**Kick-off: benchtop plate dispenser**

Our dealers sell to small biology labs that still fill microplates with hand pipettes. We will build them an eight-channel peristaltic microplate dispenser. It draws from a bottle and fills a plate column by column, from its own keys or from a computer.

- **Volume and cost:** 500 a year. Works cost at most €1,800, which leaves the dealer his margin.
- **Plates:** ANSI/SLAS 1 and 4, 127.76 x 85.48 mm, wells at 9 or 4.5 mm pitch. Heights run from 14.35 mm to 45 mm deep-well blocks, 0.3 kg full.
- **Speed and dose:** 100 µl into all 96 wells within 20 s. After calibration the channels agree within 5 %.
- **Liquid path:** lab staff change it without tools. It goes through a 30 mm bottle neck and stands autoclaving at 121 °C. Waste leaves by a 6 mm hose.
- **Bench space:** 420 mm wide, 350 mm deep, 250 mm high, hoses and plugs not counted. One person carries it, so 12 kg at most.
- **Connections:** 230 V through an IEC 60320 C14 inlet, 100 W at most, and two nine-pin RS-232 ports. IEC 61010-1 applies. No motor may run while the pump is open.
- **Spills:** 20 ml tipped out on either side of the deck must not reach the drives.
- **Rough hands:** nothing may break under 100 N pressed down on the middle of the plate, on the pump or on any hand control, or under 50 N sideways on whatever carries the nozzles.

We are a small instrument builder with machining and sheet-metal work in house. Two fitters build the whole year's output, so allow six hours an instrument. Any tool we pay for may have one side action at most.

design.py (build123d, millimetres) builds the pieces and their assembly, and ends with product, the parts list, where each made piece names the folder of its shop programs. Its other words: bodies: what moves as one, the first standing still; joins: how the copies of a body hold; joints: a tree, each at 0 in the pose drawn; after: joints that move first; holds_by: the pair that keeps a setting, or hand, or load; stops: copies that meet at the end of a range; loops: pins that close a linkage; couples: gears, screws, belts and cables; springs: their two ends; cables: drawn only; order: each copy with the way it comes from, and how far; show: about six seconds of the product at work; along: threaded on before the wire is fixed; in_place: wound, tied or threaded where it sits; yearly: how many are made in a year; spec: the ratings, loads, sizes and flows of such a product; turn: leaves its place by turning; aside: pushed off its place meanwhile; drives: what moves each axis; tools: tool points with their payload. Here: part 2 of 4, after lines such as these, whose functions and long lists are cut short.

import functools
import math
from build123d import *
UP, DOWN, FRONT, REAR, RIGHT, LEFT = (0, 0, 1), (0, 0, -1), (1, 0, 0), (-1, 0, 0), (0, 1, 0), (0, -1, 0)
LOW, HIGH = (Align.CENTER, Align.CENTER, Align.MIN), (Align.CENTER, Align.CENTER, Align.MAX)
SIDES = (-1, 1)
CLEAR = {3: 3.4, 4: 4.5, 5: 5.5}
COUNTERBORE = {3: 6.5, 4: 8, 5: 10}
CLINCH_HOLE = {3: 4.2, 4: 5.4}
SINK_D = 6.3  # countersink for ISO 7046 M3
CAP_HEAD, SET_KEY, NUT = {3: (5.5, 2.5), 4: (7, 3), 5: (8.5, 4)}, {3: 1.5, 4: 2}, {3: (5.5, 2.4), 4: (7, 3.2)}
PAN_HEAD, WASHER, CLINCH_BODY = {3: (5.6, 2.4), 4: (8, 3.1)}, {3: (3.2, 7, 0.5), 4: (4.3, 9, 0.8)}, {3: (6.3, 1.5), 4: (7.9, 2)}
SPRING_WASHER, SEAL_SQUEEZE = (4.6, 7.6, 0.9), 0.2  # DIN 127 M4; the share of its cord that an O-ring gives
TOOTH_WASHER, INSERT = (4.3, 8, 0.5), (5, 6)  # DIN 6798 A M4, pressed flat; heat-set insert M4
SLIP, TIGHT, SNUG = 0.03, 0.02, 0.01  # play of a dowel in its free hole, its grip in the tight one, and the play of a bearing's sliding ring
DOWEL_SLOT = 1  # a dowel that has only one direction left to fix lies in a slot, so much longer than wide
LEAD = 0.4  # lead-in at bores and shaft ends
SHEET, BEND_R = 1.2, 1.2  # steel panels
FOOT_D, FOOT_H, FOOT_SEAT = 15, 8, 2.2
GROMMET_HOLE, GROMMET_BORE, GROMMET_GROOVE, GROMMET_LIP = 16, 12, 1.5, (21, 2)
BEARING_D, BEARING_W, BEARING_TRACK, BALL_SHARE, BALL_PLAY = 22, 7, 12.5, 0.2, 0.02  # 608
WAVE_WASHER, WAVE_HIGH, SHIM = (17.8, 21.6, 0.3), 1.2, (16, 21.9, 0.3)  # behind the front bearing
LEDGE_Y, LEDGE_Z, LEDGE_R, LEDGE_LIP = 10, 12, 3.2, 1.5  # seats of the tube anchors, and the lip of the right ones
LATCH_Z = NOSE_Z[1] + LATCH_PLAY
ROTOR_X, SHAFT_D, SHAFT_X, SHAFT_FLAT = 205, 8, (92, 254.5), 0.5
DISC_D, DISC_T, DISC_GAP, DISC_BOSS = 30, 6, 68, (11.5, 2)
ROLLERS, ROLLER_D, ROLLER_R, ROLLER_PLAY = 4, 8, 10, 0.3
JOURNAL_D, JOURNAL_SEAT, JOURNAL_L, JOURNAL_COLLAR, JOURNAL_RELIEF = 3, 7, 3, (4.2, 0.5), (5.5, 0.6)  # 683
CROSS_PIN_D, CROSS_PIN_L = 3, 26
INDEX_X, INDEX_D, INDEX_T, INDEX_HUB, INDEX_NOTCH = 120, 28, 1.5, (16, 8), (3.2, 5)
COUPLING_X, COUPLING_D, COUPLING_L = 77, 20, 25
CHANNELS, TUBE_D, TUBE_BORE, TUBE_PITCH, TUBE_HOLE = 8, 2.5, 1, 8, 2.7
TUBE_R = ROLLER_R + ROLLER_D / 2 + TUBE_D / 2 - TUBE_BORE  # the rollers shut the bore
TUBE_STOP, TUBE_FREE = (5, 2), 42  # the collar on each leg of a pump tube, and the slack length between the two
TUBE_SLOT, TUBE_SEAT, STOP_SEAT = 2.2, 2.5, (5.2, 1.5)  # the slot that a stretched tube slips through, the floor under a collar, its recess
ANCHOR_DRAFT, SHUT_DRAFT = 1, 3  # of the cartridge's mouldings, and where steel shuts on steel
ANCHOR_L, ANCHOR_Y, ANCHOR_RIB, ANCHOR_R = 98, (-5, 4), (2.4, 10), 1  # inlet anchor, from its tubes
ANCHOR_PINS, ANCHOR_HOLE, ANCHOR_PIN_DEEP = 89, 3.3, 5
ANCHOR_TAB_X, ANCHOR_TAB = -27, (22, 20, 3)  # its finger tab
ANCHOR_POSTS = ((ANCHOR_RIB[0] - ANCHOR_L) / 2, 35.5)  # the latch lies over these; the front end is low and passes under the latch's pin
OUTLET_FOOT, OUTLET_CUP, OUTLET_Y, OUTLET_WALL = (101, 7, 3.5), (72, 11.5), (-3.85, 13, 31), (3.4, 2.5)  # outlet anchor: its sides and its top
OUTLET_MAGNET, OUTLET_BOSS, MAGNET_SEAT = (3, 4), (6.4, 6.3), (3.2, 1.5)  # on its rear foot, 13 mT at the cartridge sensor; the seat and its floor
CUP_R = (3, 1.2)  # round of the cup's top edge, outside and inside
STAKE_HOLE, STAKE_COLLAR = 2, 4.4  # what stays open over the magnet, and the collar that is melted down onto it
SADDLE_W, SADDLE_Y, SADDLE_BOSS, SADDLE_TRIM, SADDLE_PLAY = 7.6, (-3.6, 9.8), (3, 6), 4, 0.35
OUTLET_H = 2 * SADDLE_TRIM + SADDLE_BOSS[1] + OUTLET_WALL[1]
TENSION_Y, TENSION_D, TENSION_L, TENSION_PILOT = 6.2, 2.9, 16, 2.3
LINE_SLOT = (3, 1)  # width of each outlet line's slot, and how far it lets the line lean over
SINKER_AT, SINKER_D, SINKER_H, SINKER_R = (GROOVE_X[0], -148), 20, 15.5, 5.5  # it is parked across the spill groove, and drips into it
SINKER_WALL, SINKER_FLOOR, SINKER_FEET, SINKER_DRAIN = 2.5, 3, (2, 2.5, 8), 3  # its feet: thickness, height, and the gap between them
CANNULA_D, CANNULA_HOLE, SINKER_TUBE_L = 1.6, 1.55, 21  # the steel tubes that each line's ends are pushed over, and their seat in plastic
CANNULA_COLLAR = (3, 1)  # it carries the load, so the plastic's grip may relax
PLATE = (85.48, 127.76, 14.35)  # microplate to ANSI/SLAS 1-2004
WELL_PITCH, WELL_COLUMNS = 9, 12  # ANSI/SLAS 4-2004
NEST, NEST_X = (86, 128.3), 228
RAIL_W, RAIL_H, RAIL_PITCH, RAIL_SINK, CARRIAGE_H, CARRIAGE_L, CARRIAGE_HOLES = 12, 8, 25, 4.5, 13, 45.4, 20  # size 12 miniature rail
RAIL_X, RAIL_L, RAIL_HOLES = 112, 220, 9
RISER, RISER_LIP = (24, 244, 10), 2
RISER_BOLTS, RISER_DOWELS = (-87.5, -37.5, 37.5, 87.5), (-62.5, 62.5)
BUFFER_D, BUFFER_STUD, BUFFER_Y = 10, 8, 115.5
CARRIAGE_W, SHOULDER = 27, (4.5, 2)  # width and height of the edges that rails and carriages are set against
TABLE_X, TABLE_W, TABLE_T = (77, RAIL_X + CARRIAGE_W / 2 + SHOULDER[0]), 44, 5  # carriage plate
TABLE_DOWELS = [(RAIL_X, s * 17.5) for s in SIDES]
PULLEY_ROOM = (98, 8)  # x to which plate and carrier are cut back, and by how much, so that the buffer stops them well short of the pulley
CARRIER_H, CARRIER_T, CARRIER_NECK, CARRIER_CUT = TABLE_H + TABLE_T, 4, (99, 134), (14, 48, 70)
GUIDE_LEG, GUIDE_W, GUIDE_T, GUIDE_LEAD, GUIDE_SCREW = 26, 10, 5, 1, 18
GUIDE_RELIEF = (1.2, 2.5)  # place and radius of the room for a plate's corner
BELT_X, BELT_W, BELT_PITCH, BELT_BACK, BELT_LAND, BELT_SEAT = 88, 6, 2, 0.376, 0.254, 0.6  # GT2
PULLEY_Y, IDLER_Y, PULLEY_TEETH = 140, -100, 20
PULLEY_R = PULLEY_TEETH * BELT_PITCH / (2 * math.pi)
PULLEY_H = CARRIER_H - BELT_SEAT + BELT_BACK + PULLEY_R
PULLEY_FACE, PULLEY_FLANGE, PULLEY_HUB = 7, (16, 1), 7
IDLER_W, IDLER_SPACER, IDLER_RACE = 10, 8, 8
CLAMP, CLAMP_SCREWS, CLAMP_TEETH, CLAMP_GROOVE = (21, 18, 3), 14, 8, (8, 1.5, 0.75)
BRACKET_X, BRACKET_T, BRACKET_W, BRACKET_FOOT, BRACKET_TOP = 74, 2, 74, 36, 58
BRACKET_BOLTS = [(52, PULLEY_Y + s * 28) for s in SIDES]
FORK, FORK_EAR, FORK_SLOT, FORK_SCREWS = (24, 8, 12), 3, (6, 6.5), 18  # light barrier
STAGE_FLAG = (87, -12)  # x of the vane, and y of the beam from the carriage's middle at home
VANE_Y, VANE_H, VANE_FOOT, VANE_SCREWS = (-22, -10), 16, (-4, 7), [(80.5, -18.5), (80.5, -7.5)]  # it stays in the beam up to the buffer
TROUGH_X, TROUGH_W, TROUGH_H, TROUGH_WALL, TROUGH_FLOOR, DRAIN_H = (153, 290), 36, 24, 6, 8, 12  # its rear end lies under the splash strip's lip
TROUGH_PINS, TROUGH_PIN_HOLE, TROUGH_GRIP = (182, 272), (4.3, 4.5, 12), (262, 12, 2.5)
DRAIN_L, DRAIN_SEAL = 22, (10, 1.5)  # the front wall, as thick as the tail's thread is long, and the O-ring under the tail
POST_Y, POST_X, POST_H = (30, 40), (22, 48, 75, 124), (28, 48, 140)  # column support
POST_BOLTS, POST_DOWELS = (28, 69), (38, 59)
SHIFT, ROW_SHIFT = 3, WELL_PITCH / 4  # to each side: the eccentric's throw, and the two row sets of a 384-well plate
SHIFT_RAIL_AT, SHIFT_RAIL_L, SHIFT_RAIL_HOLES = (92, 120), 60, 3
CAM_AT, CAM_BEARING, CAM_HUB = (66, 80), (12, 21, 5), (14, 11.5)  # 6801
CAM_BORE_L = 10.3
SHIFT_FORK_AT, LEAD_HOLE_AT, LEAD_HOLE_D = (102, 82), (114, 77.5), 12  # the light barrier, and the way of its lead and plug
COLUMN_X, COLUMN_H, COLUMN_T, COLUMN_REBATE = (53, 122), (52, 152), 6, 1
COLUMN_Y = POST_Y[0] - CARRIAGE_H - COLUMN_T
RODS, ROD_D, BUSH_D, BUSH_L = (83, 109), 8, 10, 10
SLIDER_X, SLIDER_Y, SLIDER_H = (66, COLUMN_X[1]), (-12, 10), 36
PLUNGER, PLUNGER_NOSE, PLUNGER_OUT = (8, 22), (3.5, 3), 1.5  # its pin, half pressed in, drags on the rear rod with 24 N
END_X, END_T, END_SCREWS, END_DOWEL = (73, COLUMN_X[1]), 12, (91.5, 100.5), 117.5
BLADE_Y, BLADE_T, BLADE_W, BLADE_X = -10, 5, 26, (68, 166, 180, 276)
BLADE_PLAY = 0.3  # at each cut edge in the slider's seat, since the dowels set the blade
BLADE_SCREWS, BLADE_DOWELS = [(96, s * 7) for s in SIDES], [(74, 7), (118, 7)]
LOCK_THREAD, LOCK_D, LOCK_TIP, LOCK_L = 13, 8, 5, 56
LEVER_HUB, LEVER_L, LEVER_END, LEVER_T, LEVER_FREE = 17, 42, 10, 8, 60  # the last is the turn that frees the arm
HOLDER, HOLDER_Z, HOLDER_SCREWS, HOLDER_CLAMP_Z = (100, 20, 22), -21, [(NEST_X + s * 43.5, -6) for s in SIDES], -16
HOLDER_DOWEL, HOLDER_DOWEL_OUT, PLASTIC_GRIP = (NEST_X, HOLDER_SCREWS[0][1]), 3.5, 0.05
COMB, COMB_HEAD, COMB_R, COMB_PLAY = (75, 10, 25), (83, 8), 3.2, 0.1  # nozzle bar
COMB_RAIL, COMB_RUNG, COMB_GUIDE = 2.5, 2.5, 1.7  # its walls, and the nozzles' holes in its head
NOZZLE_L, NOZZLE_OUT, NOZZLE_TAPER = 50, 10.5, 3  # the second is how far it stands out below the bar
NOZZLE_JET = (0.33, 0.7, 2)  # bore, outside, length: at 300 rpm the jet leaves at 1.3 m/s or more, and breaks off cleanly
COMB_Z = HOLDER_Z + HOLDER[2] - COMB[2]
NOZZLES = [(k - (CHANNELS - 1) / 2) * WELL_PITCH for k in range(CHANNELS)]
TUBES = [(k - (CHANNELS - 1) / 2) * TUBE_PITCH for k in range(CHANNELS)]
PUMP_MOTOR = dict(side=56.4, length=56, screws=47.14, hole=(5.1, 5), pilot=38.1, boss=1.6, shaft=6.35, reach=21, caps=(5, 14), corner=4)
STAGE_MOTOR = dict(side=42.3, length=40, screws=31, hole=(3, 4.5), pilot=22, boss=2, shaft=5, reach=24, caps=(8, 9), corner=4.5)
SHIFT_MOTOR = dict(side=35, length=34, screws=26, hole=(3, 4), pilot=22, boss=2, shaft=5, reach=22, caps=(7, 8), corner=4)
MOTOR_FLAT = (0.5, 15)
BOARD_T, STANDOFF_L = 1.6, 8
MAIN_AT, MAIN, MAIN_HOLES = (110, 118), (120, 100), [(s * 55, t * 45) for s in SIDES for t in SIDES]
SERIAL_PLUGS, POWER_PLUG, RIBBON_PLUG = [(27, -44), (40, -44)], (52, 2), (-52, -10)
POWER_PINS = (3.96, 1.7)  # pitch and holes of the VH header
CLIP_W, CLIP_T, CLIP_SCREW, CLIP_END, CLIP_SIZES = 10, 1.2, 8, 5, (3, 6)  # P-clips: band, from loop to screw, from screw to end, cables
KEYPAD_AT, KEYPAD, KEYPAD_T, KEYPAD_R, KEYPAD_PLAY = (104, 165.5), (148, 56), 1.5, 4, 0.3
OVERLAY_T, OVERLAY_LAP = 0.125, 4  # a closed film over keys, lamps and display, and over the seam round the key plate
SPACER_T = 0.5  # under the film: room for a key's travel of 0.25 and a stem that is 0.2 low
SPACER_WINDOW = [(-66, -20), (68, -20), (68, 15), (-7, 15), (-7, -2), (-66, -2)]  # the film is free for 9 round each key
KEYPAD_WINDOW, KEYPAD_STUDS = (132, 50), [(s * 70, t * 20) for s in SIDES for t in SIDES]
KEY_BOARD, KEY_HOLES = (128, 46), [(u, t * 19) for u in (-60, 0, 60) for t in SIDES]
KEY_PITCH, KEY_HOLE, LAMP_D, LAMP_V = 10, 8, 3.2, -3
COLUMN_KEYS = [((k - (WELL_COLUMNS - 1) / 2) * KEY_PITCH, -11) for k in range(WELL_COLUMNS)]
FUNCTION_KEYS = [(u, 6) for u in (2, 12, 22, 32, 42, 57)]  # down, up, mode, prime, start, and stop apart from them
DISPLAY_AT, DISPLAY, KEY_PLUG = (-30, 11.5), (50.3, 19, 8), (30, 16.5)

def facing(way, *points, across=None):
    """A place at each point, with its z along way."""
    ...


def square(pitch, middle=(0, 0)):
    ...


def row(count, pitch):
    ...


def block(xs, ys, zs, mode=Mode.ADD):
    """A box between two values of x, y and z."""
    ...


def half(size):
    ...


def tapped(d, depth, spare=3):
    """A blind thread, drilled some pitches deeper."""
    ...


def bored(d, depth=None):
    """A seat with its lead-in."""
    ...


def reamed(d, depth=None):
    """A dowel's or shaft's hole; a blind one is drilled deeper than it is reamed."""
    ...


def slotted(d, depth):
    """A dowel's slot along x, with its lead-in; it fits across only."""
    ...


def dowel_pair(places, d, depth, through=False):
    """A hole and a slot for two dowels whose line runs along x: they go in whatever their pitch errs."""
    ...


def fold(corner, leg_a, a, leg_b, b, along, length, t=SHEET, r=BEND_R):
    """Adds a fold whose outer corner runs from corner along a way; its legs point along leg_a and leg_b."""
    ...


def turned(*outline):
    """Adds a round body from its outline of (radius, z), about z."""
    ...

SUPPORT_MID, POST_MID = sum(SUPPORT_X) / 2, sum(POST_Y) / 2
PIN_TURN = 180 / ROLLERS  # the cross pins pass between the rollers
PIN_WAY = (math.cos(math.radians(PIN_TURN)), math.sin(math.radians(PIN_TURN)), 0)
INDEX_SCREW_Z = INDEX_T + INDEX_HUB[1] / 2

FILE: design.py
def make_rotor_disc():
    """Its inner face lies on z = 0. The rear one also throws leaks off before the bearing."""
    bore, rim, boss, top = (SHAFT_D + SLIP) / 2, DISC_D / 2, DISC_BOSS[0] / 2, DISC_T + DISC_BOSS[1]
    with BuildPart() as disc:
        turned((bore, LEAD), (bore + LEAD, 0), (rim - LEAD, 0), (rim, LEAD), (rim, DISC_T - LEAD), (rim - LEAD, DISC_T), (boss, DISC_T), (boss, top), (bore, top))
        with Locations(Rot(180, 0, 0)), PolarLocations(ROLLER_R, ROLLERS):
            Hole((JOURNAL_SEAT + SNUG) / 2, JOURNAL_L)
            Hole(JOURNAL_RELIEF[0] / 2, JOURNAL_L + JOURNAL_RELIEF[1])
        with Locations(*facing(PIN_WAY, (0, 0, DISC_T / 2), across=UP)):
            Hole(CROSS_PIN_D / 2)
    return disc.part


def make_roller():
    seat = (DISC_GAP - ROLLER_PLAY) / 2
    r, collar, pin, face, end = ROLLER_D / 2, JOURNAL_COLLAR[0] / 2, JOURNAL_D / 2, seat - JOURNAL_COLLAR[1], seat + JOURNAL_L
    upper = [(r, face - LEAD), (r - LEAD, face), (collar, face), (collar, seat), (pin, seat), (pin, end - LEAD), (pin - LEAD, end), (0, end)]
    with BuildPart() as roller:
        turned(*upper, *[(a, -z) for a, z in reversed(upper)])
    return roller.part


def make_index_disc():
    bore, hub, top = SHAFT_D / 2, INDEX_HUB[0] / 2, INDEX_T + INDEX_HUB[1]
    with BuildPart() as disc:
        turned((bore, 0), (INDEX_D / 2, 0), (INDEX_D / 2, INDEX_T), (hub, INDEX_T), (hub, top - LEAD), (hub - LEAD, top), (bore + LEAD, top), (bore, top - LEAD))
        with BuildSketch():  # a notch for each roller
            with PolarLocations(INDEX_D / 2, ROLLERS, PIN_TURN):
                SlotOverall(2 * INDEX_NOTCH[1], INDEX_NOTCH[0])
        extrude(amount=INDEX_T, mode=Mode.SUBTRACT)
        with Locations(*facing(FRONT, (hub, 0, INDEX_SCREW_Z))):
            Hole(3 / 2, hub)
    return disc.part


SEAT_T = TUBE_SEAT + STOP_SEAT[1]


def keyholes(*xs):
    """Cuts a seat for a tube's collar at each x. Its slot opens toward +y, the rotor's side, so the tube swings against no edge."""
    with BuildSketch() as slots:
        with Locations(*[(x, 0) for x in xs]):
            Circle(TUBE_HOLE / 2)
            Rectangle(TUBE_SLOT, STOP_SEAT[0], align=(Align.CENTER, Align.MIN))
    extrude(slots.sketch, amount=TUBE_SEAT, mode=Mode.SUBTRACT)
    with BuildSketch(Plane.XY.offset(TUBE_SEAT)) as recesses:
        with Locations(*[(x, 0) for x in xs]):
            Circle(STOP_SEAT[0] / 2)
            Rectangle(TUBE_HOLE, STOP_SEAT[0], align=(Align.CENTER, Align.MIN))
    extrude(recesses.sketch, amount=STOP_SEAT[1], mode=Mode.SUBTRACT)


def tapered(xs, ys, h, radius=ANCHOR_R, draft=ANCHOR_DRAFT):
    """Adds a drafted block that stands on the parting face, z = 0."""
    with BuildSketch() as plan:
        with Locations((sum(xs) / 2, sum(ys) / 2)):
            RectangleRounded(abs(xs[1] - xs[0]), abs(ys[1] - ys[0]), radius)
    extrude(plan.sketch, amount=h, taper=draft)


def make_inlet_anchor():
    """It is hooked on its pins by its tab while the tubes are slack."""
    (y0, y1), (rib, rib_h), (tab_w, tab_l, tab_t) = ANCHOR_Y, ANCHOR_RIB, ANCHOR_TAB
    with BuildPart() as anchor:
        tapered(half(ANCHOR_L), ANCHOR_Y, SEAT_T)
        tapered((-ANCHOR_L / 2, ANCHOR_POSTS[1] + rib / 2), (y0, y0 + rib), rib_h)
        for x in ANCHOR_POSTS:
            tapered([x + a for a in half(rib)], ANCHOR_Y, LATCH_Z - LEDGE_Z - 0.3)
        tapered([ANCHOR_TAB_X + a for a in half(tab_w)], (-tab_l, y1), tab_t, radius=4)
        keyholes(*TUBES)
        with BuildSketch():  # a hole and a slot for the pins
            with Locations((-ANCHOR_PINS / 2, 0)):
                Circle(ANCHOR_HOLE / 2)
            with Locations((ANCHOR_PINS / 2, 0)):
                SlotCenterToCenter(0.6, ANCHOR_HOLE)
        extrude(amount=SEAT_T, taper=-ANCHOR_DRAFT, mode=Mode.SUBTRACT)
    return anchor.part


OUTLET_FOOT_Y = OUTLET_Y[0] + OUTLET_FOOT[1] / 2
OUTLET_MAGNET_AT = ((OUTLET_FOOT[1] - OUTLET_FOOT[0]) / 2, OUTLET_FOOT_Y)


def outlet_outside():
    (length, width, thick), (body, h), (y0, y1, y2) = OUTLET_FOOT, OUTLET_CUP, OUTLET_Y
    with BuildPart() as outside:
        tapered(half(body), (y0, y2), h, radius=CUP_R[0] + 1, draft=SHUT_DRAFT)
        fillet(outside.faces().sort_by(Axis.Z)[-1].edges(), CUP_R[0])
        with BuildSketch():
            with Locations((0, OUTLET_FOOT_Y)):
                SlotOverall(length, width)
        extrude(amount=thick, taper=SHUT_DRAFT)
        with BuildSketch():  # the magnet's boss
            with Locations(OUTLET_MAGNET_AT):
                Circle(OUTLET_BOSS[0] / 2)
        extrude(amount=OUTLET_BOSS[1], taper=SHUT_DRAFT)
        tapered(half(body), (y0, y1), OUTLET_H, radius=2, draft=SHUT_DRAFT)
    return outside.part


def outlet_rooms():
    """The saddles' room, open toward the rotor, and the cup for the fingers."""
    (side, top), guide = OUTLET_WALL, SADDLE_Y[1] + SADDLE_PLAY
    xs = half(OUTLET_CUP[0] - 2 * side)
    with BuildPart() as rooms:
        tapered(xs, (guide + top, OUTLET_Y[2] - side), OUTLET_CUP[1] - top, radius=CUP_R[1] + 0.5)
        fillet(rooms.faces().sort_by(Axis.Z)[-1].edges(), CUP_R[1])
        tapered(xs, (2 * OUTLET_Y[0], guide), OUTLET_H - top, radius=0.5)
    return rooms.part


def make_outlet_anchor(staked=True):
    """Its cup is the handle that stretches the tubes. Its feet drop behind the ledges' lips, and tilt out of them when the cup is lifted.

    The cartridge closes the guard's openings, so the motors run only while its magnet lies before the cartridge sensor.
    staked: the magnet's collar is melted down into a lip; otherwise it stands as moulded.
    """
    (seat, floor), top = MAGNET_SEAT, OUTLET_BOSS[1]
    lip = top - floor - OUTLET_MAGNET[1]
    with BuildPart() as anchor:
        add(outlet_outside())
        add(outlet_rooms(), mode=Mode.SUBTRACT)
        with BuildSketch(Plane.XY.offset(OUTLET_H)):
            with Locations(*[(x, OUTLET_Y[0] + LINE_SLOT[1]) for x in TUBES]):
                SlotCenterToCenter(-2 * OUTLET_Y[0], LINE_SLOT[0], rotation=90)
            with Locations(*[(x, TENSION_Y) for x in TUBES]):
                Circle(TENSION_D / 2 + 0.15)
        extrude(amount=-OUTLET_WALL[1], mode=Mode.SUBTRACT)
        with Locations((*OUTLET_MAGNET_AT, top)):
            Hole(seat / 2, top - floor)
            if staked:
                add(Pos(0, 0, -lip) * make_ring(STAKE_HOLE, seat, lip))
            else:
                add(make_ring(seat, STAKE_COLLAR, lip * (seat ** 2 - STAKE_HOLE ** 2) / (STAKE_COLLAR ** 2 - seat ** 2)))
    return anchor.part


def make_saddle():
    """It carries one tube's outlet collar, with the rotor toward +y. Its screw moves it 4 up or down, which trims that channel's dose by 7 % each way."""
    with BuildPart() as saddle:
        tapered(half(SADDLE_W), [-y for y in SADDLE_Y], SEAT_T)
        tapered(half(SADDLE_W), (-SADDLE_Y[1], -SADDLE_BOSS[0]), SADDLE_BOSS[1])
        keyholes(0)
        with Locations((0, -TENSION_Y)):
            Hole(TENSION_PILOT / 2)
    return saddle.part


def make_sinker():
    """A cup whose floor holds a steel tube for each inlet line; its two feet keep them off the bottom of the reagent bottle."""
    r, (foot, rise, gap) = SINKER_D / 2, SINKER_FEET
    with BuildPart() as sinker:
        with BuildSketch():
            Circle(r)
        extrude(amount=SINKER_H, taper=ANCHOR_DRAFT)
        with BuildSketch(Plane.XY.offset(SINKER_FLOOR)):
            Circle(r - SINKER_WALL)
        extrude(amount=SINKER_H, taper=-ANCHOR_DRAFT, mode=Mode.SUBTRACT)
        fillet(sinker.edges().filter_by(GeomType.CIRCLE).group_by(Axis.Z)[1], 1)
        with BuildSketch():
            Circle(r)
            Circle(r - foot, mode=Mode.SUBTRACT)
            Rectangle(gap, SINKER_D, mode=Mode.SUBTRACT)
        extrude(amount=-rise, taper=ANCHOR_DRAFT)
        Hole(SINKER_DRAIN / 2)
        with PolarLocations(SINKER_R, CHANNELS):
            Hole(CANNULA_HOLE / 2)
    return sinker.part


# ---- Plate stage


def make_riser():
    w, length, h = RISER
    with BuildPart() as riser:
        Box(w, length, h, align=LOW)
        block((-w / 2, -RAIL_W / 2), half(length), (h, h + RISER_LIP))  # the rail is set against this shoulder
        with Locations(*[(0, y, h) for y in row(RAIL_HOLES, RAIL_PITCH)]):
            Hole(3 / 2)
        with Locations(*[(0, y, h) for y in RISER_BOLTS]):
            CounterBoreHole(CLEAR[4] / 2, COUNTERBORE[4] / 2, 4.5)
        with Locations(*[(0, s * BUFFER_Y, h) for s in SIDES]):
            Hole(4 / 2)
        dowel_pair(facing(DOWN, *[(0, y, 0) for y in RISER_DOWELS], across=RIGHT), 4, h, through=True)
    return riser.part


def make_carriage_plate():
    (x0, x1), w, (x, cut) = TABLE_X, TABLE_W / 2, PULLEY_ROOM
    with BuildPart() as plate:
        with BuildSketch(Plane.XY.offset(-SHOULDER[1])) as plan:
            Polygon((x0, -w), (x1, -w), (x1, w), (x + cut, w), (x, w - cut), (x0, w - cut), align=None)
            fillet([v for v in plan.vertices() if abs(v.X - x) > 1], 3)
            fillet(plan.vertices().sort_by_distance((x, w - cut, 0))[0], 6)
        extrude(amount=SHOULDER[1] + TABLE_T)
        block((TABLE_X[0], RAIL_X + CARRIAGE_W / 2), half(TABLE_W), (-SHOULDER[1], 0), Mode.SUBTRACT)  # leaves the edge that is set against the carriage
        block([BELT_X + x for x in half(BELT_W + 0.4)], half(TABLE_W), (TABLE_T - BELT_SEAT, TABLE_T), Mode.SUBTRACT)
        with Locations(*square(CARRIAGE_HOLES, (RAIL_X, 0))):
            Hole(CLEAR[3] / 2)
        with Locations(*[(BELT_X + x, 0) for x in half(CLAMP_SCREWS)], *VANE_SCREWS):
            Hole(3 / 2)
        with Locations(*[(x, y, TABLE_T) for x, y in TABLE_DOWELS]):
            reamed(3 - TIGHT)
    return plate.part


def make_stage_flag():
    """A vane that hangs from the carriage plate's underside, z = 0."""
    x, (y0, y1) = STAGE_FLAG[0] + SHEET / 2, VANE_Y
    with BuildPart() as flag:
        fold((x, y0, 0), REAR, x - TABLE_X[0], DOWN, VANE_H, RIGHT, y1 - y0)
        block((TABLE_X[0], TABLE_X[0] + VANE_FOOT[1]), (y1, VANE_FOOT[0]), (-SHEET, 0))
        with Locations(*VANE_SCREWS):
            Hole(CLEAR[3] / 2, 2 * SHEET)
    return flag.part


def make_belt_clamp():
    with BuildPart() as clamp:
        Box(*CLAMP, align=LOW)
        fillet(clamp.edges().filter_by(Axis.Z), 2)
        with BuildSketch():  # a groove for each tooth of the GT2 belt
            with GridLocations(1, BELT_PITCH, 1, CLAMP_TEETH + 2):
                SlotOverall(*CLAMP_GROOVE[:2])
        extrude(amount=CLAMP_GROOVE[2], mode=Mode.SUBTRACT)
        with GridLocations(CLAMP_SCREWS, 1, 2, 1):
            Hole(CLEAR[3] / 2)
    return clamp.part


def make_motor_bracket():
    with BuildPart() as bracket:
        fold((BRACKET_X + BRACKET_T, PULLEY_Y - BRACKET_W / 2, 0), REAR, BRACKET_FOOT, UP, BRACKET_TOP, RIGHT, BRACKET_W, BRACKET_T, BRACKET_T)
        with BuildSketch(Plane.YZ.offset(BRACKET_X)):
            with Locations((PULLEY_Y, PULLEY_H)):  # NEMA 17 flange
                Circle(STAGE_MOTOR["pilot"] / 2 + 0.15)
                with Locations(*square(STAGE_MOTOR["screws"])):
                    Circle(CLEAR[3] / 2)
        extrude(amount=BRACKET_T, mode=Mode.SUBTRACT)
        with BuildSketch():  # slots to tighten the belt
            with Locations(*BRACKET_BOLTS):
                SlotCenterToCenter(6, CLEAR[4], rotation=90)
        extrude(amount=BRACKET_T, mode=Mode.SUBTRACT)
    return bracket.part


GUIDE_PLACES = [Pos(NEST_X + s * NEST[0] / 2, t * NEST[1] / 2) * Rot(0, 0, turn) for s, t, turn in ((-1, -1, 0), (1, -1, 90), (1, 1, 180), (-1, 1, 270))]
GUIDE_HOLES = [(GUIDE_SCREW, -GUIDE_W / 2), (-GUIDE_W / 2, GUIDE_SCREW)]
GUIDE_SCREWS = [place * Pos(x, y) for place in GUIDE_PLACES for x, y in GUIDE_HOLES]


def make_carrier():
    x0, x1, w = NEST_X - NEST[0] / 2 - GUIDE_W, NEST_X + NEST[0] / 2 + GUIDE_W, NEST[1] / 2 + GUIDE_W
    (deep, narrow, wide), (rear, root), neck, cut = CARRIER_CUT, CARRIER_NECK, TABLE_W / 2, PULLEY_ROOM[1]
    right = [(rear, neck - cut), (rear + cut, neck), (root, neck), (x0, w), (x1, w), (x1, wide / 2), (x1 - deep, narrow / 2)]
    with BuildPart() as carrier:
        with BuildSketch() as plan:
            Polygon(*[(x, -y) for x, y in right], *reversed(right), align=None)
            fillet(plan.vertices(), 2)
            with Locations(*square(CARRIAGE_HOLES, (RAIL_X, 0))):
                Circle(CLEAR[3] / 2, mode=Mode.SUBTRACT)
            with Locations(*GUIDE_SCREWS):
                Circle(3 / 2, mode=Mode.SUBTRACT)
            with Locations(TABLE_DOWELS[0]):
                Circle((3 + SLIP) / 2, mode=Mode.SUBTRACT)
            with Locations(TABLE_DOWELS[1]):
                SlotCenterToCenter(DOWEL_SLOT, 3 + SLIP, rotation=90, mode=Mode.SUBTRACT)
        extrude(amount=CARRIER_T)
    return carrier.part


def make_plate_guide():
    """One corner of the nest, which lies at the origin."""
    with BuildPart() as guide:
        with BuildSketch() as plan:
            Polygon((-GUIDE_W, -GUIDE_W), (GUIDE_LEG, -GUIDE_W), (GUIDE_LEG, 0), (0, 0), (0, GUIDE_LEG), (-GUIDE_W, GUIDE_LEG), align=None)
            fillet(plan.vertices().sort_by_distance((0, 0, 0))[1:], 2.2)
            with Locations((GUIDE_RELIEF[0], GUIDE_RELIEF[0])):
                Circle(GUIDE_RELIEF[1], mode=Mode.SUBTRACT)
            fillet(plan.vertices().sort_by_distance((0, 0, 0))[:2], 2.2)
        extrude(amount=GUIDE_T)
        chamfer(guide.faces().sort_by(Axis.Z)[-1].edges(), GUIDE_LEAD)
        with Locations(*[(x, y, GUIDE_T) for x, y in GUIDE_HOLES]):
            CounterSinkHole(CLEAR[3] / 2, SINK_D / 2, counter_sink_angle=90)
    return guide.part

def make_trough():
    (x0, x1), (grip_x, grip_r, grip) = TROUGH_X, TROUGH_GRIP
    with BuildPart() as trough:
        with BuildSketch() as plan:
            with Locations(((x0 + x1) / 2, 0)):
                RectangleRounded(x1 - x0, TROUGH_W, 3)
            with Locations(*[(grip_x, y) for y in half(TROUGH_W + 2 * (grip_r - grip))]):  # finger grips
                Circle(grip_r, mode=Mode.SUBTRACT)
        extrude(amount=TROUGH_H)
        with BuildSketch(Plane.XY.offset(TROUGH_FLOOR)):
            with Locations((x0 + TROUGH_WALL, 0)):
                RectangleRounded(x1 - x0 - TROUGH_WALL - DRAIN_L, TROUGH_W - 2 * TROUGH_WALL, 5.5, align=(Align.MIN, Align.CENTER))
        extrude(amount=TROUGH_H, mode=Mode.SUBTRACT)
        with BuildSketch():  # a hole for the deck's front pin, and a slot in which it slides under the lip
            with Locations((TROUGH_PINS[0] + 1 - TROUGH_PIN_HOLE[2] / 2, 0)):
                SlotCenterToCenter(TROUGH_PIN_HOLE[2], TROUGH_PIN_HOLE[0])
            with Locations((TROUGH_PINS[1], 0)):
                Circle(TROUGH_PIN_HOLE[0] / 2)
        extrude(amount=TROUGH_PIN_HOLE[1], mode=Mode.SUBTRACT)
        with Locations(*facing(FRONT, (x1, 0, DRAIN_H))):  # M10 x 1 for the hose tail
            tapped(10, DRAIN_L + 2, spare=2)
            Hole(DRAIN_SEAL[0] / 2 + DRAIN_SEAL[1], (1 - SEAL_SQUEEZE) * DRAIN_SEAL[1])
    return trough.part


# ---- Nozzle column

SHIFT_FORK_HOLES = [(SHIFT_FORK_AT[0], SHIFT_FORK_AT[1] + h) for h in half(FORK_SCREWS)]
SHIFT_RAIL_SCREWS = [(SHIFT_RAIL_AT[0] + x, SHIFT_RAIL_AT[1]) for x in half(2 * RAIL_PITCH)]  # the middle hole lies under the carriage
END_HEIGHTS = (COLUMN_H[0] + END_T / 2, COLUMN_H[1] - END_T / 2)
SHIFT_FLAG = (SHIFT_FORK_AT[0] + SHIFT, SHIFT_FORK_AT[1])


def make_column_support():
    """It reaches forward over the belt and the carriage."""
    (x0, x1, x2, x3), (h0, h1, h2), y0 = POST_X, POST_H, POST_Y[0]
    with BuildPart() as support:
        with BuildSketch(Plane.XZ.offset(-y0)) as side:
            Polygon((x0, 0), (x2, 0), (x2, h1), (x3, h1), (x3, h2), (x1, h2), (x1, h0), (x0, h0), align=None)
            fillet([v for v in side.vertices() if v.Y > 0], 5.5)
        extrude(amount=POST_Y[1] - y0, dir=RIGHT)
        edge = SHIFT_RAIL_AT[1] - RAIL_W / 2  # the rail is set on this shoulder
        block([SHIFT_RAIL_AT[0] + x for x in half(SHIFT_RAIL_L)], (y0 - SHOULDER[1], y0), (edge - SHOULDER[0], edge))
        with Locations(*facing(RIGHT, (CAM_AT[0], POST_Y[1], CAM_AT[1]))):  # pilot of the NEMA 14 flange
            bored(SHIFT_MOTOR["pilot"] + 0.1)
        with Locations(*facing(LEFT, *[(x, y0, h) for x, h in square(SHIFT_MOTOR["screws"], CAM_AT)])):
            CounterBoreHole(CLEAR[3] / 2, COUNTERBORE[3] / 2, 3.2)
        with Locations(*facing(LEFT, *[(x, y0, h) for x, h in SHIFT_RAIL_SCREWS + SHIFT_FORK_HOLES])):
            Hole(3 / 2)
        with Locations(*[facing(way, (LEAD_HOLE_AT[0], y, LEAD_HOLE_AT[1]))[0] for way, y in zip((LEFT, RIGHT), POST_Y)]):
            bored(LEAD_HOLE_D)
        with Locations(*facing(DOWN, *[(x, POST_MID, 0) for x in POST_BOLTS])):
            tapped(5, 13)
        dowel_pair(facing(DOWN, *[(x, POST_MID, 0) for x in POST_DOWELS]), 4, 5)
    return support.part


CAM_SCREW_Z = CAM_BEARING[2] + CAM_HUB[1] - 5


def make_eccentric():
    """Along z; the motor's shaft lies at the origin, the bearing's seat, with room for retaining compound, toward +y."""
    seat, hub, top = (CAM_BEARING[0] - TIGHT) / 2, CAM_HUB[0] / 2, CAM_BEARING[2] + CAM_HUB[1]
    with BuildPart() as cam:
        with Locations((0, SHIFT)):
            Cylinder(seat, top, align=LOW)
        with Locations((0, SHIFT, CAM_BEARING[2])):
            Cylinder(hub, CAM_HUB[1], align=LOW)
        chamfer(cam.edges().group_by(Axis.Z)[0], LEAD)
        with Locations((0, 0, top)):
            reamed(SHIFT_MOTOR["shaft"] + SLIP, CAM_BORE_L)
        with Locations(*facing(RIGHT, (0, SHIFT + hub, CAM_SCREW_Z))):
            Hole(3 / 2, SHIFT + hub)
    return cam.part


def make_column_plate():
    y0, y1 = COLUMN_Y, COLUMN_Y + COLUMN_T
    with BuildPart() as plate:
        block(COLUMN_X, (y0, y1), COLUMN_H)
        fillet(plate.edges().filter_by(Axis.Y), 2)
        edge = SHIFT_RAIL_AT[1] + CARRIAGE_W / 2  # it hangs on the carriage by this shoulder
        block(COLUMN_X, (y1, y1 + SHOULDER[1]), (edge, edge + SHOULDER[0]))
        for h in END_HEIGHTS:  # seats of the end blocks
            block(COLUMN_X, (y0, y0 + COLUMN_REBATE), [h + z for z in half(END_T)], Mode.SUBTRACT)
        with BuildSketch(Plane.XZ):  # the eccentric's bearing runs in this slot
            with Locations(CAM_AT):
                SlotCenterToCenter(2 * SHIFT + 1, CAM_BEARING[1] + 0.04, rotation=90)
        extrude(amount=-y1, mode=Mode.SUBTRACT)
        with Locations(*facing(LEFT, *[(x, y0, h) for x, h in square(CARRIAGE_HOLES, SHIFT_RAIL_AT)])):
            CounterBoreHole(CLEAR[3] / 2, COUNTERBORE[3] / 2, 3)
        with Locations(*facing(LEFT, *[(x, y0, h) for x in END_SCREWS for h in END_HEIGHTS])):
            Hole(CLEAR[4] / 2)
        with Locations(*facing(RIGHT, (SHIFT_FLAG[0], y1, SHIFT_FLAG[1]), *[(END_DOWEL, y1, h) for h in END_HEIGHTS])):
            reamed(3 - TIGHT)
    return plate.part


def make_end_block():
    with BuildPart() as end:
        block(END_X, (BLADE_Y, COLUMN_Y + COLUMN_REBATE), half(END_T))
        chamfer(end.edges().filter_by(Axis.Z).group_by(Axis.Y)[0], 2)
        with Locations(*[(x, 0, END_T / 2) for x in RODS]):
            reamed(ROD_D + SLIP)
        with Locations(*facing(LEFT, *[(x, BLADE_Y, 0) for x in RODS])):
            Hole(4 / 2, -BLADE_Y)
        with Locations(*facing(RIGHT, *[(x, COLUMN_Y + COLUMN_REBATE, 0) for x in END_SCREWS])):
            tapped(4, 8.5)
        with Locations(*facing(RIGHT, (END_DOWEL, COLUMN_Y + COLUMN_REBATE, 0), across=UP)):  # its seat's shoulder sets the height
            slotted(3 + SLIP, 4)
    return end.part


def make_slider():
    with BuildPart() as slider:
        block(SLIDER_X, SLIDER_Y, half(SLIDER_H))
        block(SLIDER_X, (SLIDER_Y[0], BLADE_Y), half(BLADE_W + 2 * BLADE_PLAY), Mode.SUBTRACT)  # the blade's seat
        with Locations(*[(x, 0, SLIDER_H / 2) for x in RODS], *facing(DOWN, *[(x, 0, -SLIDER_H / 2) for x in RODS])):
            reamed(BUSH_D)
        with Locations(*facing(LEFT, *[(x, BLADE_Y, z) for x, z in BLADE_SCREWS])):
            tapped(4, 8.5)
        with Locations(*facing(LEFT, *[(x, BLADE_Y, z) for x, z in BLADE_DOWELS])):
            reamed(3 - TIGHT, 4)
        with Locations(*facing(FRONT, (SLIDER_X[1], 0, 0))):
            Hole(LOCK_D / 2, SLIDER_X[1] - RODS[1])
        with Locations(*facing(REAR, (SLIDER_X[0], 0, 0))):
            Hole(PLUNGER[0] / 2, RODS[0] - SLIDER_X[0])
    return slider.part


def make_lock_screw():
    """Its tip, at the origin, presses on the front rod."""
    r, tip = LOCK_D / 2, LOCK_TIP / 2
    with BuildPart() as screw:
        turned((0, 0), (tip, 0), (r, r - tip), (r, LOCK_L - LEAD), (r - LEAD, LOCK_L), (0, LOCK_L))
    return screw.part


def make_lock_lever():
    """It is set level on the tight screw, and points away from the blade. Raised, it frees the arm and is the handle that sets the height."""
    with BuildPart() as lever:
        with BuildSketch():
            Circle(LEVER_HUB / 2)
            with Locations((LEVER_L / 2, 0)):
                SlotCenterToCenter(LEVER_L, LEVER_END)
            fillet([v for v in vertices() if 0 < v.X < LEVER_HUB], LEVER_END)
        extrude(amount=LEVER_T)
        with Locations((0, 0, LEVER_T)):
            reamed(LOCK_D + SLIP)
        with Locations(*facing(RIGHT, (0, LEVER_HUB / 2, LEVER_T / 2))):
            Hole(4 / 2, LEVER_HUB / 2)
    return lever.part


def make_blade():
    (x0, x1, x2, x3), w = BLADE_X, BLADE_W / 2
    with BuildPart() as blade:
        with BuildSketch(Plane.XZ.offset(-BLADE_Y)) as side:
            Polygon((x0, -w), (x3, -w), (x3, HOLDER_Z + HOLDER[2]), (x2, HOLDER_Z + HOLDER[2]), (x1, w), (x0, w), align=None)
            fillet(side.vertices(), 3)
            with Locations(*BLADE_SCREWS, *HOLDER_SCREWS):
                Circle(CLEAR[4] / 2, mode=Mode.SUBTRACT)
            with Locations(BLADE_DOWELS[1]):
                Circle((3 + SLIP) / 2, mode=Mode.SUBTRACT)
            with Locations(BLADE_DOWELS[0], Location(HOLDER_DOWEL, 90)):  # the holder's slot is upright: its ledge sets the height
                SlotCenterToCenter(DOWEL_SLOT, 3 + SLIP, mode=Mode.SUBTRACT)
        extrude(amount=BLADE_T, dir=LEFT)
    return blade.part


def make_nozzle_holder():
    length, w, h = HOLDER
    with BuildPart() as holder:
        block(half(length), half(w), (HOLDER_Z, HOLDER_Z + h))
        block(half(length), (BLADE_Y - BLADE_T, 0), (HOLDER_Z, -BLADE_W / 2))  # this ledge sets it level on the blade
        with BuildSketch():
            RectangleRounded(COMB[0] + 2 * COMB_PLAY, COMB[1] + 2 * COMB_PLAY, COMB_R)
        extrude(amount=h, both=True, mode=Mode.SUBTRACT)
        with Locations(*facing(LEFT, *[(x - NEST_X, BLADE_Y, z) for x, z in HOLDER_SCREWS])):
            tapped(4, 12.5)
        with Locations(*facing(LEFT, (HOLDER_DOWEL[0] - NEST_X, BLADE_Y, HOLDER_DOWEL[1]))):
            bored(3 - PLASTIC_GRIP, w / 2)
        with Locations(*facing(FRONT, (length / 2, 0, HOLDER_CLAMP_Z))):
            Hole(4 / 2, length / 2)
    return holder.part


def make_nozzle_bar():
    """A ladder, with y along the nozzles. Its two lower rails grip them close to their tips, the second bears the clamp screw, and its head guides them."""
    (length, width, shank), (head_l, head_h), clamp = COMB, COMB_HEAD, HOLDER_CLAMP_Z - COMB_Z
    with BuildPart() as bar:
        with BuildSketch():
            Rectangle(length, shank, align=(Align.CENTER, Align.MIN))
            with Locations((0, shank)):
                Rectangle(head_l, head_h, align=(Align.CENTER, Align.MIN))
            for low, high in ((COMB_RAIL, clamp - COMB_RAIL / 2), (clamp + COMB_RAIL / 2, shank)):
                with Locations(*[(x, (low + high) / 2) for x in NOZZLES]):
                    RectangleRounded(WELL_PITCH - COMB_RUNG, high - low, 1, mode=Mode.SUBTRACT)
            with Locations((0, shank + head_h / 2)), GridLocations(head_l / 2 - COMB_RUNG / 2, 1, 2, 1):
                RectangleRounded(head_l / 2 - 1.5 * COMB_RUNG, head_h - 2 * COMB_RAIL, 1, mode=Mode.SUBTRACT)
        extrude(amount=width / 2, taper=ANCHOR_DRAFT)
        mirror(about=Plane.XY)
        with BuildSketch(Plane.XZ):  # the shank's corners clear those of the holder's seat
            Rectangle(head_l, width)
            RectangleRounded(length, width, COMB_R, mode=Mode.SUBTRACT)
        extrude(amount=-shank, mode=Mode.SUBTRACT)
        with Locations(*facing(RIGHT, *[(x, shank + head_h, 0) for x in NOZZLES])):
            Hole(CANNULA_HOLE / 2)
            Hole(COMB_GUIDE / 2, head_h + 1)
    return bar.part


# ---- Keypad and boards


def make_key_plate():
    with BuildPart() as plate:
        with BuildSketch():
            RectangleRounded(*KEYPAD, KEYPAD_R)
            with Locations(DISPLAY_AT):
                RectangleRounded(DISPLAY[0] + 1.2, DISPLAY[1] + 1.2, 0.8, mode=Mode.SUBTRACT)
        extrude(amount=KEYPAD_T)
        with Locations(*COLUMN_KEYS, *FUNCTION_KEYS):
            Hole(KEY_HOLE / 2)
        with Locations(*[(u, LAMP_V) for u, v in COLUMN_KEYS]):
            Hole(LAMP_D / 2)
        with Locations(*KEYPAD_STUDS):
            Hole(3 / 2)
        with Locations(*KEY_HOLES):
            Hole(CLINCH_HOLE[3] / 2)
    return plate.part


OVERLAY = (KEYPAD[0] + 2 * OVERLAY_LAP, KEYPAD[1] + 2 * OVERLAY_LAP, KEYPAD_R + OVERLAY_LAP)


def make_key_spacer():
    """It holds the film off the key plate and leaves it free over the keys, so a key takes 2.5 N, or 4 N if its stem is 0.2 low."""
    with BuildPart() as spacer:
        with BuildSketch():
            RectangleRounded(*OVERLAY)
            with BuildSketch(mode=Mode.SUBTRACT) as window:
                Polygon(*SPACER_WINDOW, align=None)
                fillet(window.vertices(), KEYPAD_R)
        extrude(amount=SPACER_T)
    return spacer.part


def make_overlay():
    """It has no opening: the keys are pressed through it, and display and lamps shine through it."""
    with BuildPart() as overlay:
        with BuildSketch():
            RectangleRounded(*OVERLAY)
        extrude(amount=OVERLAY_T)
    return overlay.part


def circuit_board(size, holes):
    with BuildPart() as board:
        with BuildSketch():
            RectangleRounded(*size, 2)
            with Locations(*holes):
                Circle(3.2 / 2, mode=Mode.SUBTRACT)
        extrude(amount=BOARD_T)
    return board.part


def make_main_board():
    with BuildPart() as board:
        add(circuit_board(MAIN, MAIN_HOLES))
        with Locations(POWER_PLUG), GridLocations(1, POWER_PINS[0], 1, 2):
            Hole(POWER_PINS[1] / 2)
    return board.part


def make_key_board():
    return circuit_board(KEY_BOARD, KEY_HOLES)


# ---- Standard parts


def hexagon(flats):
    with BuildSketch() as outline:
        RegularPolygon(flats / 2, 6, major_radius=False)
    return outline.sketch


def hex_socket(key, top, depth):
    extrude(Pos(0, 0, top) * hexagon(key), amount=-depth, mode=Mode.SUBTRACT)


def cross_recess(d, top):
    with BuildPart() as recess:
        Box(d, 0.22 * d, d)
        Box(0.22 * d, d, d)
        Cone(0.15 * d, 0.5 * d, 0.5 * d, align=HIGH, mode=Mode.INTERSECT)
    add(Pos(0, 0, top) * recess.part, mode=Mode.SUBTRACT)


def screw_tip(d, length):
    return (0, -length), (0.38 * d, -length), (d / 2, 0.12 * d - length)


@functools.cache
def make_cap_screw(d, length):
    head, key = CAP_HEAD[d]
    with BuildPart() as screw:
        turned(*screw_tip(d, length), (d / 2, 0), (head / 2, 0), (head / 2, 0.9 * d), (head / 2 - 0.1 * d, d), (0, d))
        hex_socket(key, d, 0.55 * d)
    return screw.part


@functools.cache
def make_pan_screw(d, length):
    head, height = PAN_HEAD[d]
    with BuildPart() as screw:
        turned(*screw_tip(d, length), (d / 2, 0), (head / 2, 0), (head / 2, height), (0, height))
        fillet(screw.edges().group_by(Axis.Z)[-1], 0.55 * height)
        cross_recess(d, height)
    return screw.part


@functools.cache
def make_countersunk_screw(d, length):
    with BuildPart() as screw:
        turned(*screw_tip(d, length), (d / 2, (d - SINK_D) / 2), (SINK_D / 2, 0), (0, 0))
        cross_recess(d, 0)
    return screw.part


@functools.cache
def make_set_screw(d, length):
    with BuildPart() as screw:
        turned(*screw_tip(d, length), (d / 2, 0), (0, 0))
        hex_socket(SET_KEY[d], 0, d / 2)
    return screw.part


@functools.cache
def make_thumb_screw(length):
    """M4, with a collar."""
    with BuildPart() as screw:
        turned(*screw_tip(4, length), (2, 0), (4, 0), (4, 6), (7.6, 6), (8, 6.4), (8, 9.1), (7.6, 9.5), (0, 9.5))
        with Locations((0, 0, 6)), PolarLocations(8, 30):
            Box(0.8, 0.8, 3.5, rotation=(0, 0, 45), align=LOW, mode=Mode.SUBTRACT)
    return screw.part


@functools.cache
def make_nut(d):
    with BuildPart() as nut:
        extrude(hexagon(NUT[d][0]), amount=NUT[d][1])
        Hole(d / 2)
    return nut.part


@functools.cache
def make_lock_nut():
    """M3, with a nylon insert."""
    with BuildPart() as nut:
        extrude(hexagon(NUT[3][0]), amount=NUT[3][1])
        turned((0, 0), (2.6, 0), (2.6, 3.6), (2.2, 4), (0, 4))
        Hole(3 / 2)
    return nut.part


@functools.cache
def make_spring_washer():
    """Pressed flat."""
    with BuildPart() as washer:
        add(make_ring(*SPRING_WASHER))
        with Locations(Location((SPRING_WASHER[1] / 2, 0, SPRING_WASHER[2] / 2), (30, 0, 0))):
            Box(SPRING_WASHER[1] / 2, 0.28, 4 * SPRING_WASHER[2], mode=Mode.SUBTRACT)
    return washer.part


@functools.cache
def make_tooth_washer():
    """Its teeth bite through paint and oxide."""
    with BuildPart() as washer:
        add(make_ring(*TOOTH_WASHER))
        with PolarLocations(TOOTH_WASHER[1] / 2, 11):
            Box(1.8, 0.3, 4 * TOOTH_WASHER[2], mode=Mode.SUBTRACT)
    return washer.part


@functools.cache
def make_insert():
    with BuildPart() as insert:
        Cylinder(INSERT[0] / 2, INSERT[1], align=HIGH)
        Hole(4 / 2)
    return insert.part


def make_wave_washer():
    """Three waves, at its working height."""
    wave, turns = (WAVE_HIGH - WAVE_WASHER[2]) / 2, [math.radians(a) for a in range(0, 360, 10)]
    rims = [Edge.make_spline([(d / 2 * math.cos(a), d / 2 * math.sin(a), wave + wave * math.cos(3 * a)) for a in turns], periodic=True) for d in WAVE_WASHER[:2]]
    with BuildPart() as washer:
        extrude(Face.make_surface_from_curves(*rims), amount=WAVE_WASHER[2], dir=UP)
    return washer.part


@functools.cache
def make_tapping_screw():
    r, head, height, point = TENSION_D / 2, 5.5 / 2, 2.4, 2.3
    with BuildPart() as screw:
        turned((0, -TENSION_L), (0.3, -TENSION_L), (r, point - TENSION_L), (r, 0), (head, 0), (head, height), (0, height))
        fillet(screw.edges().group_by(Axis.Z)[-1], 0.5 * height)
        cross_recess(TENSION_D, height)
    return screw.part


def make_plunger_body():
    """Its nose end lies on z = 0."""
    (d, length), nose = PLUNGER, PLUNGER_NOSE[0] / 2
    with BuildPart() as body:
        Cylinder(d / 2, length, align=HIGH)
        chamfer(body.edges().filter_by(GeomType.CIRCLE), 0.1 * d)
        Hole(nose + 0.05, 0.15 * d)
        with Locations((0, 0, -0.15 * d)):
            Cylinder(nose + 0.08 * d, 0.7 * length, align=HIGH, mode=Mode.SUBTRACT)
        hex_socket(2.5, 2.5 - length, 2.5)
    return body.part


def make_plunger_pin():
    """Let out, as in its body."""
    (d, stroke), lip = PLUNGER_NOSE, 0.15 * PLUNGER[0]
    with BuildPart() as pin:
        with Locations((0, 0, stroke)):
            Cylinder(d / 2, stroke + lip, align=HIGH)
        fillet(pin.edges().filter_by(GeomType.CIRCLE).sort_by(Axis.Z)[-1], 0.42 * d)
        with Locations((0, 0, -lip)):
            Cylinder(d / 2 + 0.07 * PLUNGER[0], 0.2 * PLUNGER[0] + 0.02, align=HIGH)
    return pin.part


@functools.cache
def make_o_ring(bore, cord):
    with BuildPart() as ring:
        Torus((bore + cord) / 2, cord / 2)
    return ring.part


@functools.cache
def make_grommet():
    """About the middle of its groove."""
    bore, neck, lip, groove = GROMMET_BORE / 2, GROMMET_HOLE / 2, GROMMET_LIP[0] / 2, GROMMET_GROOVE / 2
    upper = [(neck, groove), (lip, groove), (lip, groove + GROMMET_LIP[1]), (bore, groove + GROMMET_LIP[1])]
    with BuildPart() as grommet:
        turned(*upper, *[(r, -z) for r, z in reversed(upper)])
        fillet([e for e in grommet.edges().filter_by(GeomType.CIRCLE) if abs(e.radius - neck) > 0.1], 0.6)
    return grommet.part


def make_p_clip(d):
    """Drawn shut by its screw, which lies toward +x; the cable runs along y."""
    r, screw = d / 2 + CLIP_T, d / 2 + CLIP_SCREW
    with BuildPart() as clip:
        with BuildSketch(Plane.XZ):
            Rectangle(screw + CLIP_END, 2 * CLIP_T, align=(Align.MIN, Align.MIN))
            with Locations((0, r)):
                Circle(r)
                Circle(d / 2, mode=Mode.SUBTRACT)
        extrude(amount=CLIP_W / 2, both=True)
        fillet(clip.edges().filter_by(Axis.Z).group_by(Axis.X)[-1], 0.4 * CLIP_W)
        with Locations((screw, 0)):
            Hole(4.4 / 2)
    return clip.part


@functools.cache
def make_ring(bore, outside, length):
    """A washer, spacer, bush, standoff or one ring of a bearing."""
    with BuildPart() as ring:
        Cylinder(outside / 2, length, align=LOW)
        Hole(bore / 2)
    return ring.part


@functools.cache
def make_inner_ring(bore, track, width):
    """Of a sealed bearing, with its row of balls as a bead."""
    with BuildPart() as ring:
        add(make_ring(bore, track, width))
        with Locations((0, 0, width / 2)):
            Torus(track / 2, BALL_SHARE * width)
    return ring.part


@functools.cache
def make_outer_ring(track, outside, width):
    """With its groove and its seals."""
    with BuildPart() as ring:
        add(make_ring(track + 2 * BALL_PLAY, outside, width))
        with Locations((0, 0, width / 2)):
            Torus(track / 2, BALL_SHARE * width + BALL_PLAY, mode=Mode.SUBTRACT)
    return ring.part


@functools.cache
def make_pin(d, length):
    """A dowel, rod, stud or magnet."""
    with BuildPart() as pin:
        Cylinder(d / 2, length, align=LOW)
        chamfer(pin.edges().filter_by(GeomType.CIRCLE), min(0.1 * d, 0.07 * length))
    return pin.part


@functools.cache
def make_clinch_nut(d):
    (body, height), shank = CLINCH_BODY[d], CLINCH_HOLE[d] / 2
    with BuildPart() as nut:
        turned((d / 2, -0.9), (shank, -0.9), (shank, 0), (body / 2, 0), (body / 2, height), (d / 2, height))
    return nut.part


def make_spring_pin():
    with BuildPart() as pin:
        Cylinder(CROSS_PIN_D / 2, CROSS_PIN_L)
        chamfer(pin.edges().filter_by(GeomType.CIRCLE), 0.3)
        Hole(0.3 * CROSS_PIN_D)
        Box(CROSS_PIN_D, 0.36, CROSS_PIN_L, align=(Align.MIN, Align.CENTER, Align.CENTER), mode=Mode.SUBTRACT)
    return pin.part


def make_foot():
    with BuildPart() as foot:
        turned((1.65, 0), (FOOT_D / 2, 0), (6.25, -FOOT_H), (3.4, -FOOT_H), (3.4, -FOOT_SEAT), (1.65, -FOOT_SEAT))
    return foot.part


def make_buffer_stud():
    with BuildPart() as stud:
        turned(*screw_tip(4, BUFFER_STUD), (2, 0), (BUFFER_D / 2, 0), (BUFFER_D / 2, 1), (0, 1))
    return stud.part


def make_buffer_rubber():
    with BuildPart() as rubber:
        turned((0, 1), (BUFFER_D / 2, 1), (BUFFER_D / 2, BUFFER_D), (0, BUFFER_D))
        fillet(rubber.edges().group_by(Axis.Z)[-1], 1)
    return rubber.part


def make_hose_tail():
    barbs = [point for z in (9, 13, 17, 21) for point in ((3.5, z), (2.9, z + 4))]
    with BuildPart() as tail:
        extrude(hexagon(14), amount=5)
        turned((0, -DRAIN_L), (4.4, -DRAIN_L), (5, 0.6 - DRAIN_L), (5, -DRAIN_SEAL[1]), (4.35, -DRAIN_SEAL[1]), (4.35, 5), (3, 5), (3, 9), *barbs, (0, 25))
        Hole(4 / 2)
    return tail.part


# ---- Bought drives and guides


def motor_section(motor, z0, z1):
    """A length of a stepper's body; the large frame is cut away over its screws."""
    with BuildPart() as section:
        block(half(motor["side"]), half(motor["side"]), (z0, z1))
        chamfer(section.edges().filter_by(Axis.Z), motor["corner"])
        if motor is PUMP_MOTOR and z1 < 0:
            with BuildSketch(Plane.XY.offset(z0)):
                with PolarLocations(motor["screws"] / math.sqrt(2) + 5, 4, 45):
                    SlotCenterToCenter(10, 9.6)
            extrude(amount=z1 - z0, mode=Mode.SUBTRACT)
    return section.part


def make_motor_caps(motor):
    """The flange lies on z = 0; the leads leave the rear cap toward -y."""
    (front, rear), length = motor["caps"], motor["length"]
    with BuildPart() as caps:
        add(motor_section(motor, -front, 0))
        add(motor_section(motor, -length, rear - length))
        Cylinder(motor["pilot"] / 2, motor["boss"], align=LOW)
        with Locations((0, 0, motor["boss"])):
            Hole(motor["shaft"] / 2 + 0.1, motor["boss"] + front - 1)
        with Locations(*square(motor["screws"])):
            Hole(motor["hole"][0] / 2, motor["hole"][1])
    return caps.part


def make_motor_stator(motor):
    return motor_section(motor, motor["caps"][1] - motor["length"], -motor["caps"][0])


def make_motor_shaft(motor):
    """Its flat faces +x."""
    r, reach = motor["shaft"] / 2, motor["reach"]
    with BuildPart() as shaft:
        turned((0, 1.2 - motor["caps"][0]), (r, 1.2 - motor["caps"][0]), (r, reach - 0.3), (r - 0.3, reach), (0, reach))
        block((r - MOTOR_FLAT[0], r), half(2 * r), (reach - MOTOR_FLAT[1], reach), Mode.SUBTRACT)
    return shaft.part


def make_coupling():
    """A beam coupling; each end is slit and has a clamp screw, whose key comes from +x."""
    hub, r = 7, COUPLING_D / 2
    with BuildPart() as coupling:
        Cylinder(r, COUPLING_L, align=LOW)
        chamfer(coupling.edges().filter_by(GeomType.CIRCLE), LEAD)
        Hole(PUMP_MOTOR["shaft"] / 2)
        with Locations((0, 0, COUPLING_L)):
            Hole(SHAFT_D / 2, COUPLING_L - 10)
        for k, z in enumerate(row(4, 3)):
            with Locations(Pos(0, 0, COUPLING_L / 2 + z) * Rot(0, 0, 90 * k) * Pos(4, 0)):
                Box(COUPLING_D, COUPLING_D, 0.6, mode=Mode.SUBTRACT)
        for z in (hub / 2, COUPLING_L - hub / 2):
            block(half(0.8), (0, r), (z - hub / 2, z + hub / 2), Mode.SUBTRACT)
            with Locations(*facing(FRONT, (r, 6.6, z))):
                Hole(4.7 / 2, r - 5)
                Hole(2 / 2, r - 3.5)
    return coupling.part


def rail_section(length, play):
    w, waist, h = RAIL_W / 2 + play, RAIL_W / 2 - 1 + play, RAIL_H
    side = [(w, -play), (w, 0.45 * h), (waist, 0.58 * h), (waist, 0.68 * h), (w, 0.8 * h), (w, h + play)]
    with BuildPart() as bar:
        with BuildSketch(Plane.YZ):
            Polygon(*side, *[(-y, z) for y, z in reversed(side)], align=None)
        extrude(amount=length / 2, both=True)
    return bar.part


def make_rail(length, holes):
    with BuildPart() as rail:
        add(rail_section(length, 0))
        with Locations(*[(x, 0, RAIL_H) for x in row(holes, RAIL_PITCH)]):
            CounterBoreHole(3.5 / 2, 6 / 2, RAIL_SINK)
    return rail.part


def make_carriage():
    with BuildPart() as carriage:
        block(half(32.4), half(CARRIAGE_W), (3, CARRIAGE_H))
        block(half(CARRIAGE_L), half(26.2), (3, CARRIAGE_H - 0.5))  # end caps with their wipers
        add(rail_section(CARRIAGE_L, 0.15), mode=Mode.SUBTRACT)
        with Locations(*[(x, y, CARRIAGE_H) for x, y in square(CARRIAGE_HOLES)]):
            Hole(3 / 2, 3.5)
    return carriage.part


def toothed_rim():
    """The rim of a GT2 wheel between its flanges, about z = 0."""
    with BuildSketch() as groove:
        Polygon((0.3, 0.65), (-0.75, 0.56), (-0.75, -0.56), (0.3, -0.65), align=None)
        fillet(groove.vertices().sort_by(Axis.X)[:2], 0.5)
    with BuildPart() as rim:
        with BuildSketch():
            Circle(PULLEY_R - BELT_LAND)
            with PolarLocations(PULLEY_R - BELT_LAND, PULLEY_TEETH):
                add(groove.sketch, mode=Mode.SUBTRACT)
        extrude(amount=PULLEY_FACE / 2, both=True)
        with Locations(*[(0, 0, z) for z in half(PULLEY_FACE + PULLEY_FLANGE[1])]):
            Cylinder(PULLEY_FLANGE[0] / 2, PULLEY_FLANGE[1])
    return rim.part


PULLEY_SCREW_Z = PULLEY_FACE / 2 + PULLEY_FLANGE[1] + PULLEY_HUB / 2


def make_pulley():
    with BuildPart() as pulley:
        add(toothed_rim())
        with Locations((0, 0, PULLEY_SCREW_Z)):
            Cylinder(PULLEY_FLANGE[0] / 2, PULLEY_HUB)
        Hole(STAGE_MOTOR["shaft"] / 2)
        with Locations(*facing(FRONT, (PULLEY_FLANGE[0] / 2, 0, PULLEY_SCREW_Z))):
            Hole(3 / 2, PULLEY_FLANGE[0] / 2)
    return pulley.part


def make_idler_wheel():
    with BuildPart() as wheel:
        add(toothed_rim())
        Hole(IDLER_RACE / 2 + 0.02)
    return wheel.part


def make_belt():
    """Round two wheels, one at the origin and one along x."""
    span, wrap = PULLEY_Y - IDLER_Y, PULLEY_TEETH * BELT_PITCH / 2

    def point(s, depth):
        turns, s = divmod(s, span + wrap)
        p = Vector(min(s, span) - span / 2, 0) + Vector(0, PULLEY_R - BELT_LAND - depth).rotate(Axis.Z, -math.degrees(max(s - span, 0) / PULLEY_R))
        return p.rotate(Axis.Z, 180 * turns) + Vector(span / 2, 0)

    tooth = [(-0.68, 0), (-0.48, 0.47), (-0.22, 0.7), (0.22, 0.7), (0.48, 0.47), (0.68, 0)]
    inside = Wire.make_polygon([point((k + 0.5) * BELT_PITCH + u, depth) for k in range(round(2 * (span + wrap) / BELT_PITCH)) for u, depth in tooth])
    with BuildSketch() as back:
        with Locations((span / 2, 0)):
            SlotCenterToCenter(span, 2 * (PULLEY_R + BELT_BACK))
    with BuildPart() as belt:
        extrude(Pos(0, 0, -BELT_W / 2) * Face(back.wire(), [inside]), amount=BELT_W, dir=UP)
    return belt.part


# ---- Tubing and labware

TUBE_ENDS = [(y, LEDGE_Z + z + TUBE_SEAT + TUBE_STOP[1]) for y, z in ((-TUBE_R, 0), (TUBE_R, SADDLE_TRIM))]


def make_pump_tube():
    """It hangs by its two collars under the rotor, stretched from 42 to 76: its 5 N shut it on each roller and squeeze its walls by 14 %.

    The bore shuts from 66 on, and the lowest saddle still gives 72."""
    with BuildPart() as tube:
        with BuildLine(Plane.YZ) as path:
            Line(TUBE_ENDS[0], (-TUBE_R, 0))
            CenterArc((0, 0), TUBE_R, 180, 180)
            Line((TUBE_R, 0), TUBE_ENDS[1])
        with BuildSketch(Plane.XY.offset(TUBE_ENDS[0][1])):
            with Locations((0, -TUBE_R)):
                Circle(TUBE_D / 2)
                Circle(TUBE_BORE / 2, mode=Mode.SUBTRACT)
        sweep(path=path.wire())
        with Locations(*[(0, y, z - TUBE_STOP[1]) for y, z in TUBE_ENDS]):
            add(make_ring(TUBE_BORE, *TUBE_STOP))
    return tube.part


def make_nozzle():
    """A drawn tube with its tip, at the origin, swaged down. Its collar seats on the bar, which sets all tips level; the line is pushed over its top."""
    (jet, tip, land), r, bore = NOZZLE_JET, CANNULA_D / 2, TUBE_BORE / 2
    with BuildPart() as nozzle:
        turned((jet / 2, 0), (tip / 2, 0), (tip / 2, land), (r, land + NOZZLE_TAPER), (r, NOZZLE_L), (bore, NOZZLE_L), (bore, land + NOZZLE_TAPER), (jet / 2, land))
        with Locations((0, 0, NOZZLE_OUT + COMB[2] + COMB_HEAD[1])):
            add(make_ring(TUBE_BORE, *CANNULA_COLLAR))
    return nozzle.part


@functools.cache
def make_sinker_tube():
    """The sinker lies on its collar, at z = 0, and the line that is pushed over its top shuts the sinker in."""
    with BuildPart() as tube:
        add(make_ring(TUBE_BORE, CANNULA_D, SINKER_TUBE_L))
        with Locations((0, 0, -CANNULA_COLLAR[1])):
            add(make_ring(TUBE_BORE, *CANNULA_COLLAR))
    return tube.part

def make_microplate():
    with BuildPart() as plate:
        with BuildSketch():
            RectangleRounded(*PLATE[:2], 3)
        extrude(amount=2.5)
        with BuildSketch():
            RectangleRounded(PLATE[0] - 4, PLATE[1] - 4, 2)
        extrude(amount=PLATE[2])
        with Locations((0, 0, PLATE[2])), GridLocations(WELL_PITCH, WELL_PITCH, CHANNELS, WELL_COLUMNS):
            Hole(6.8 / 2, 10.9)
    return plate.part
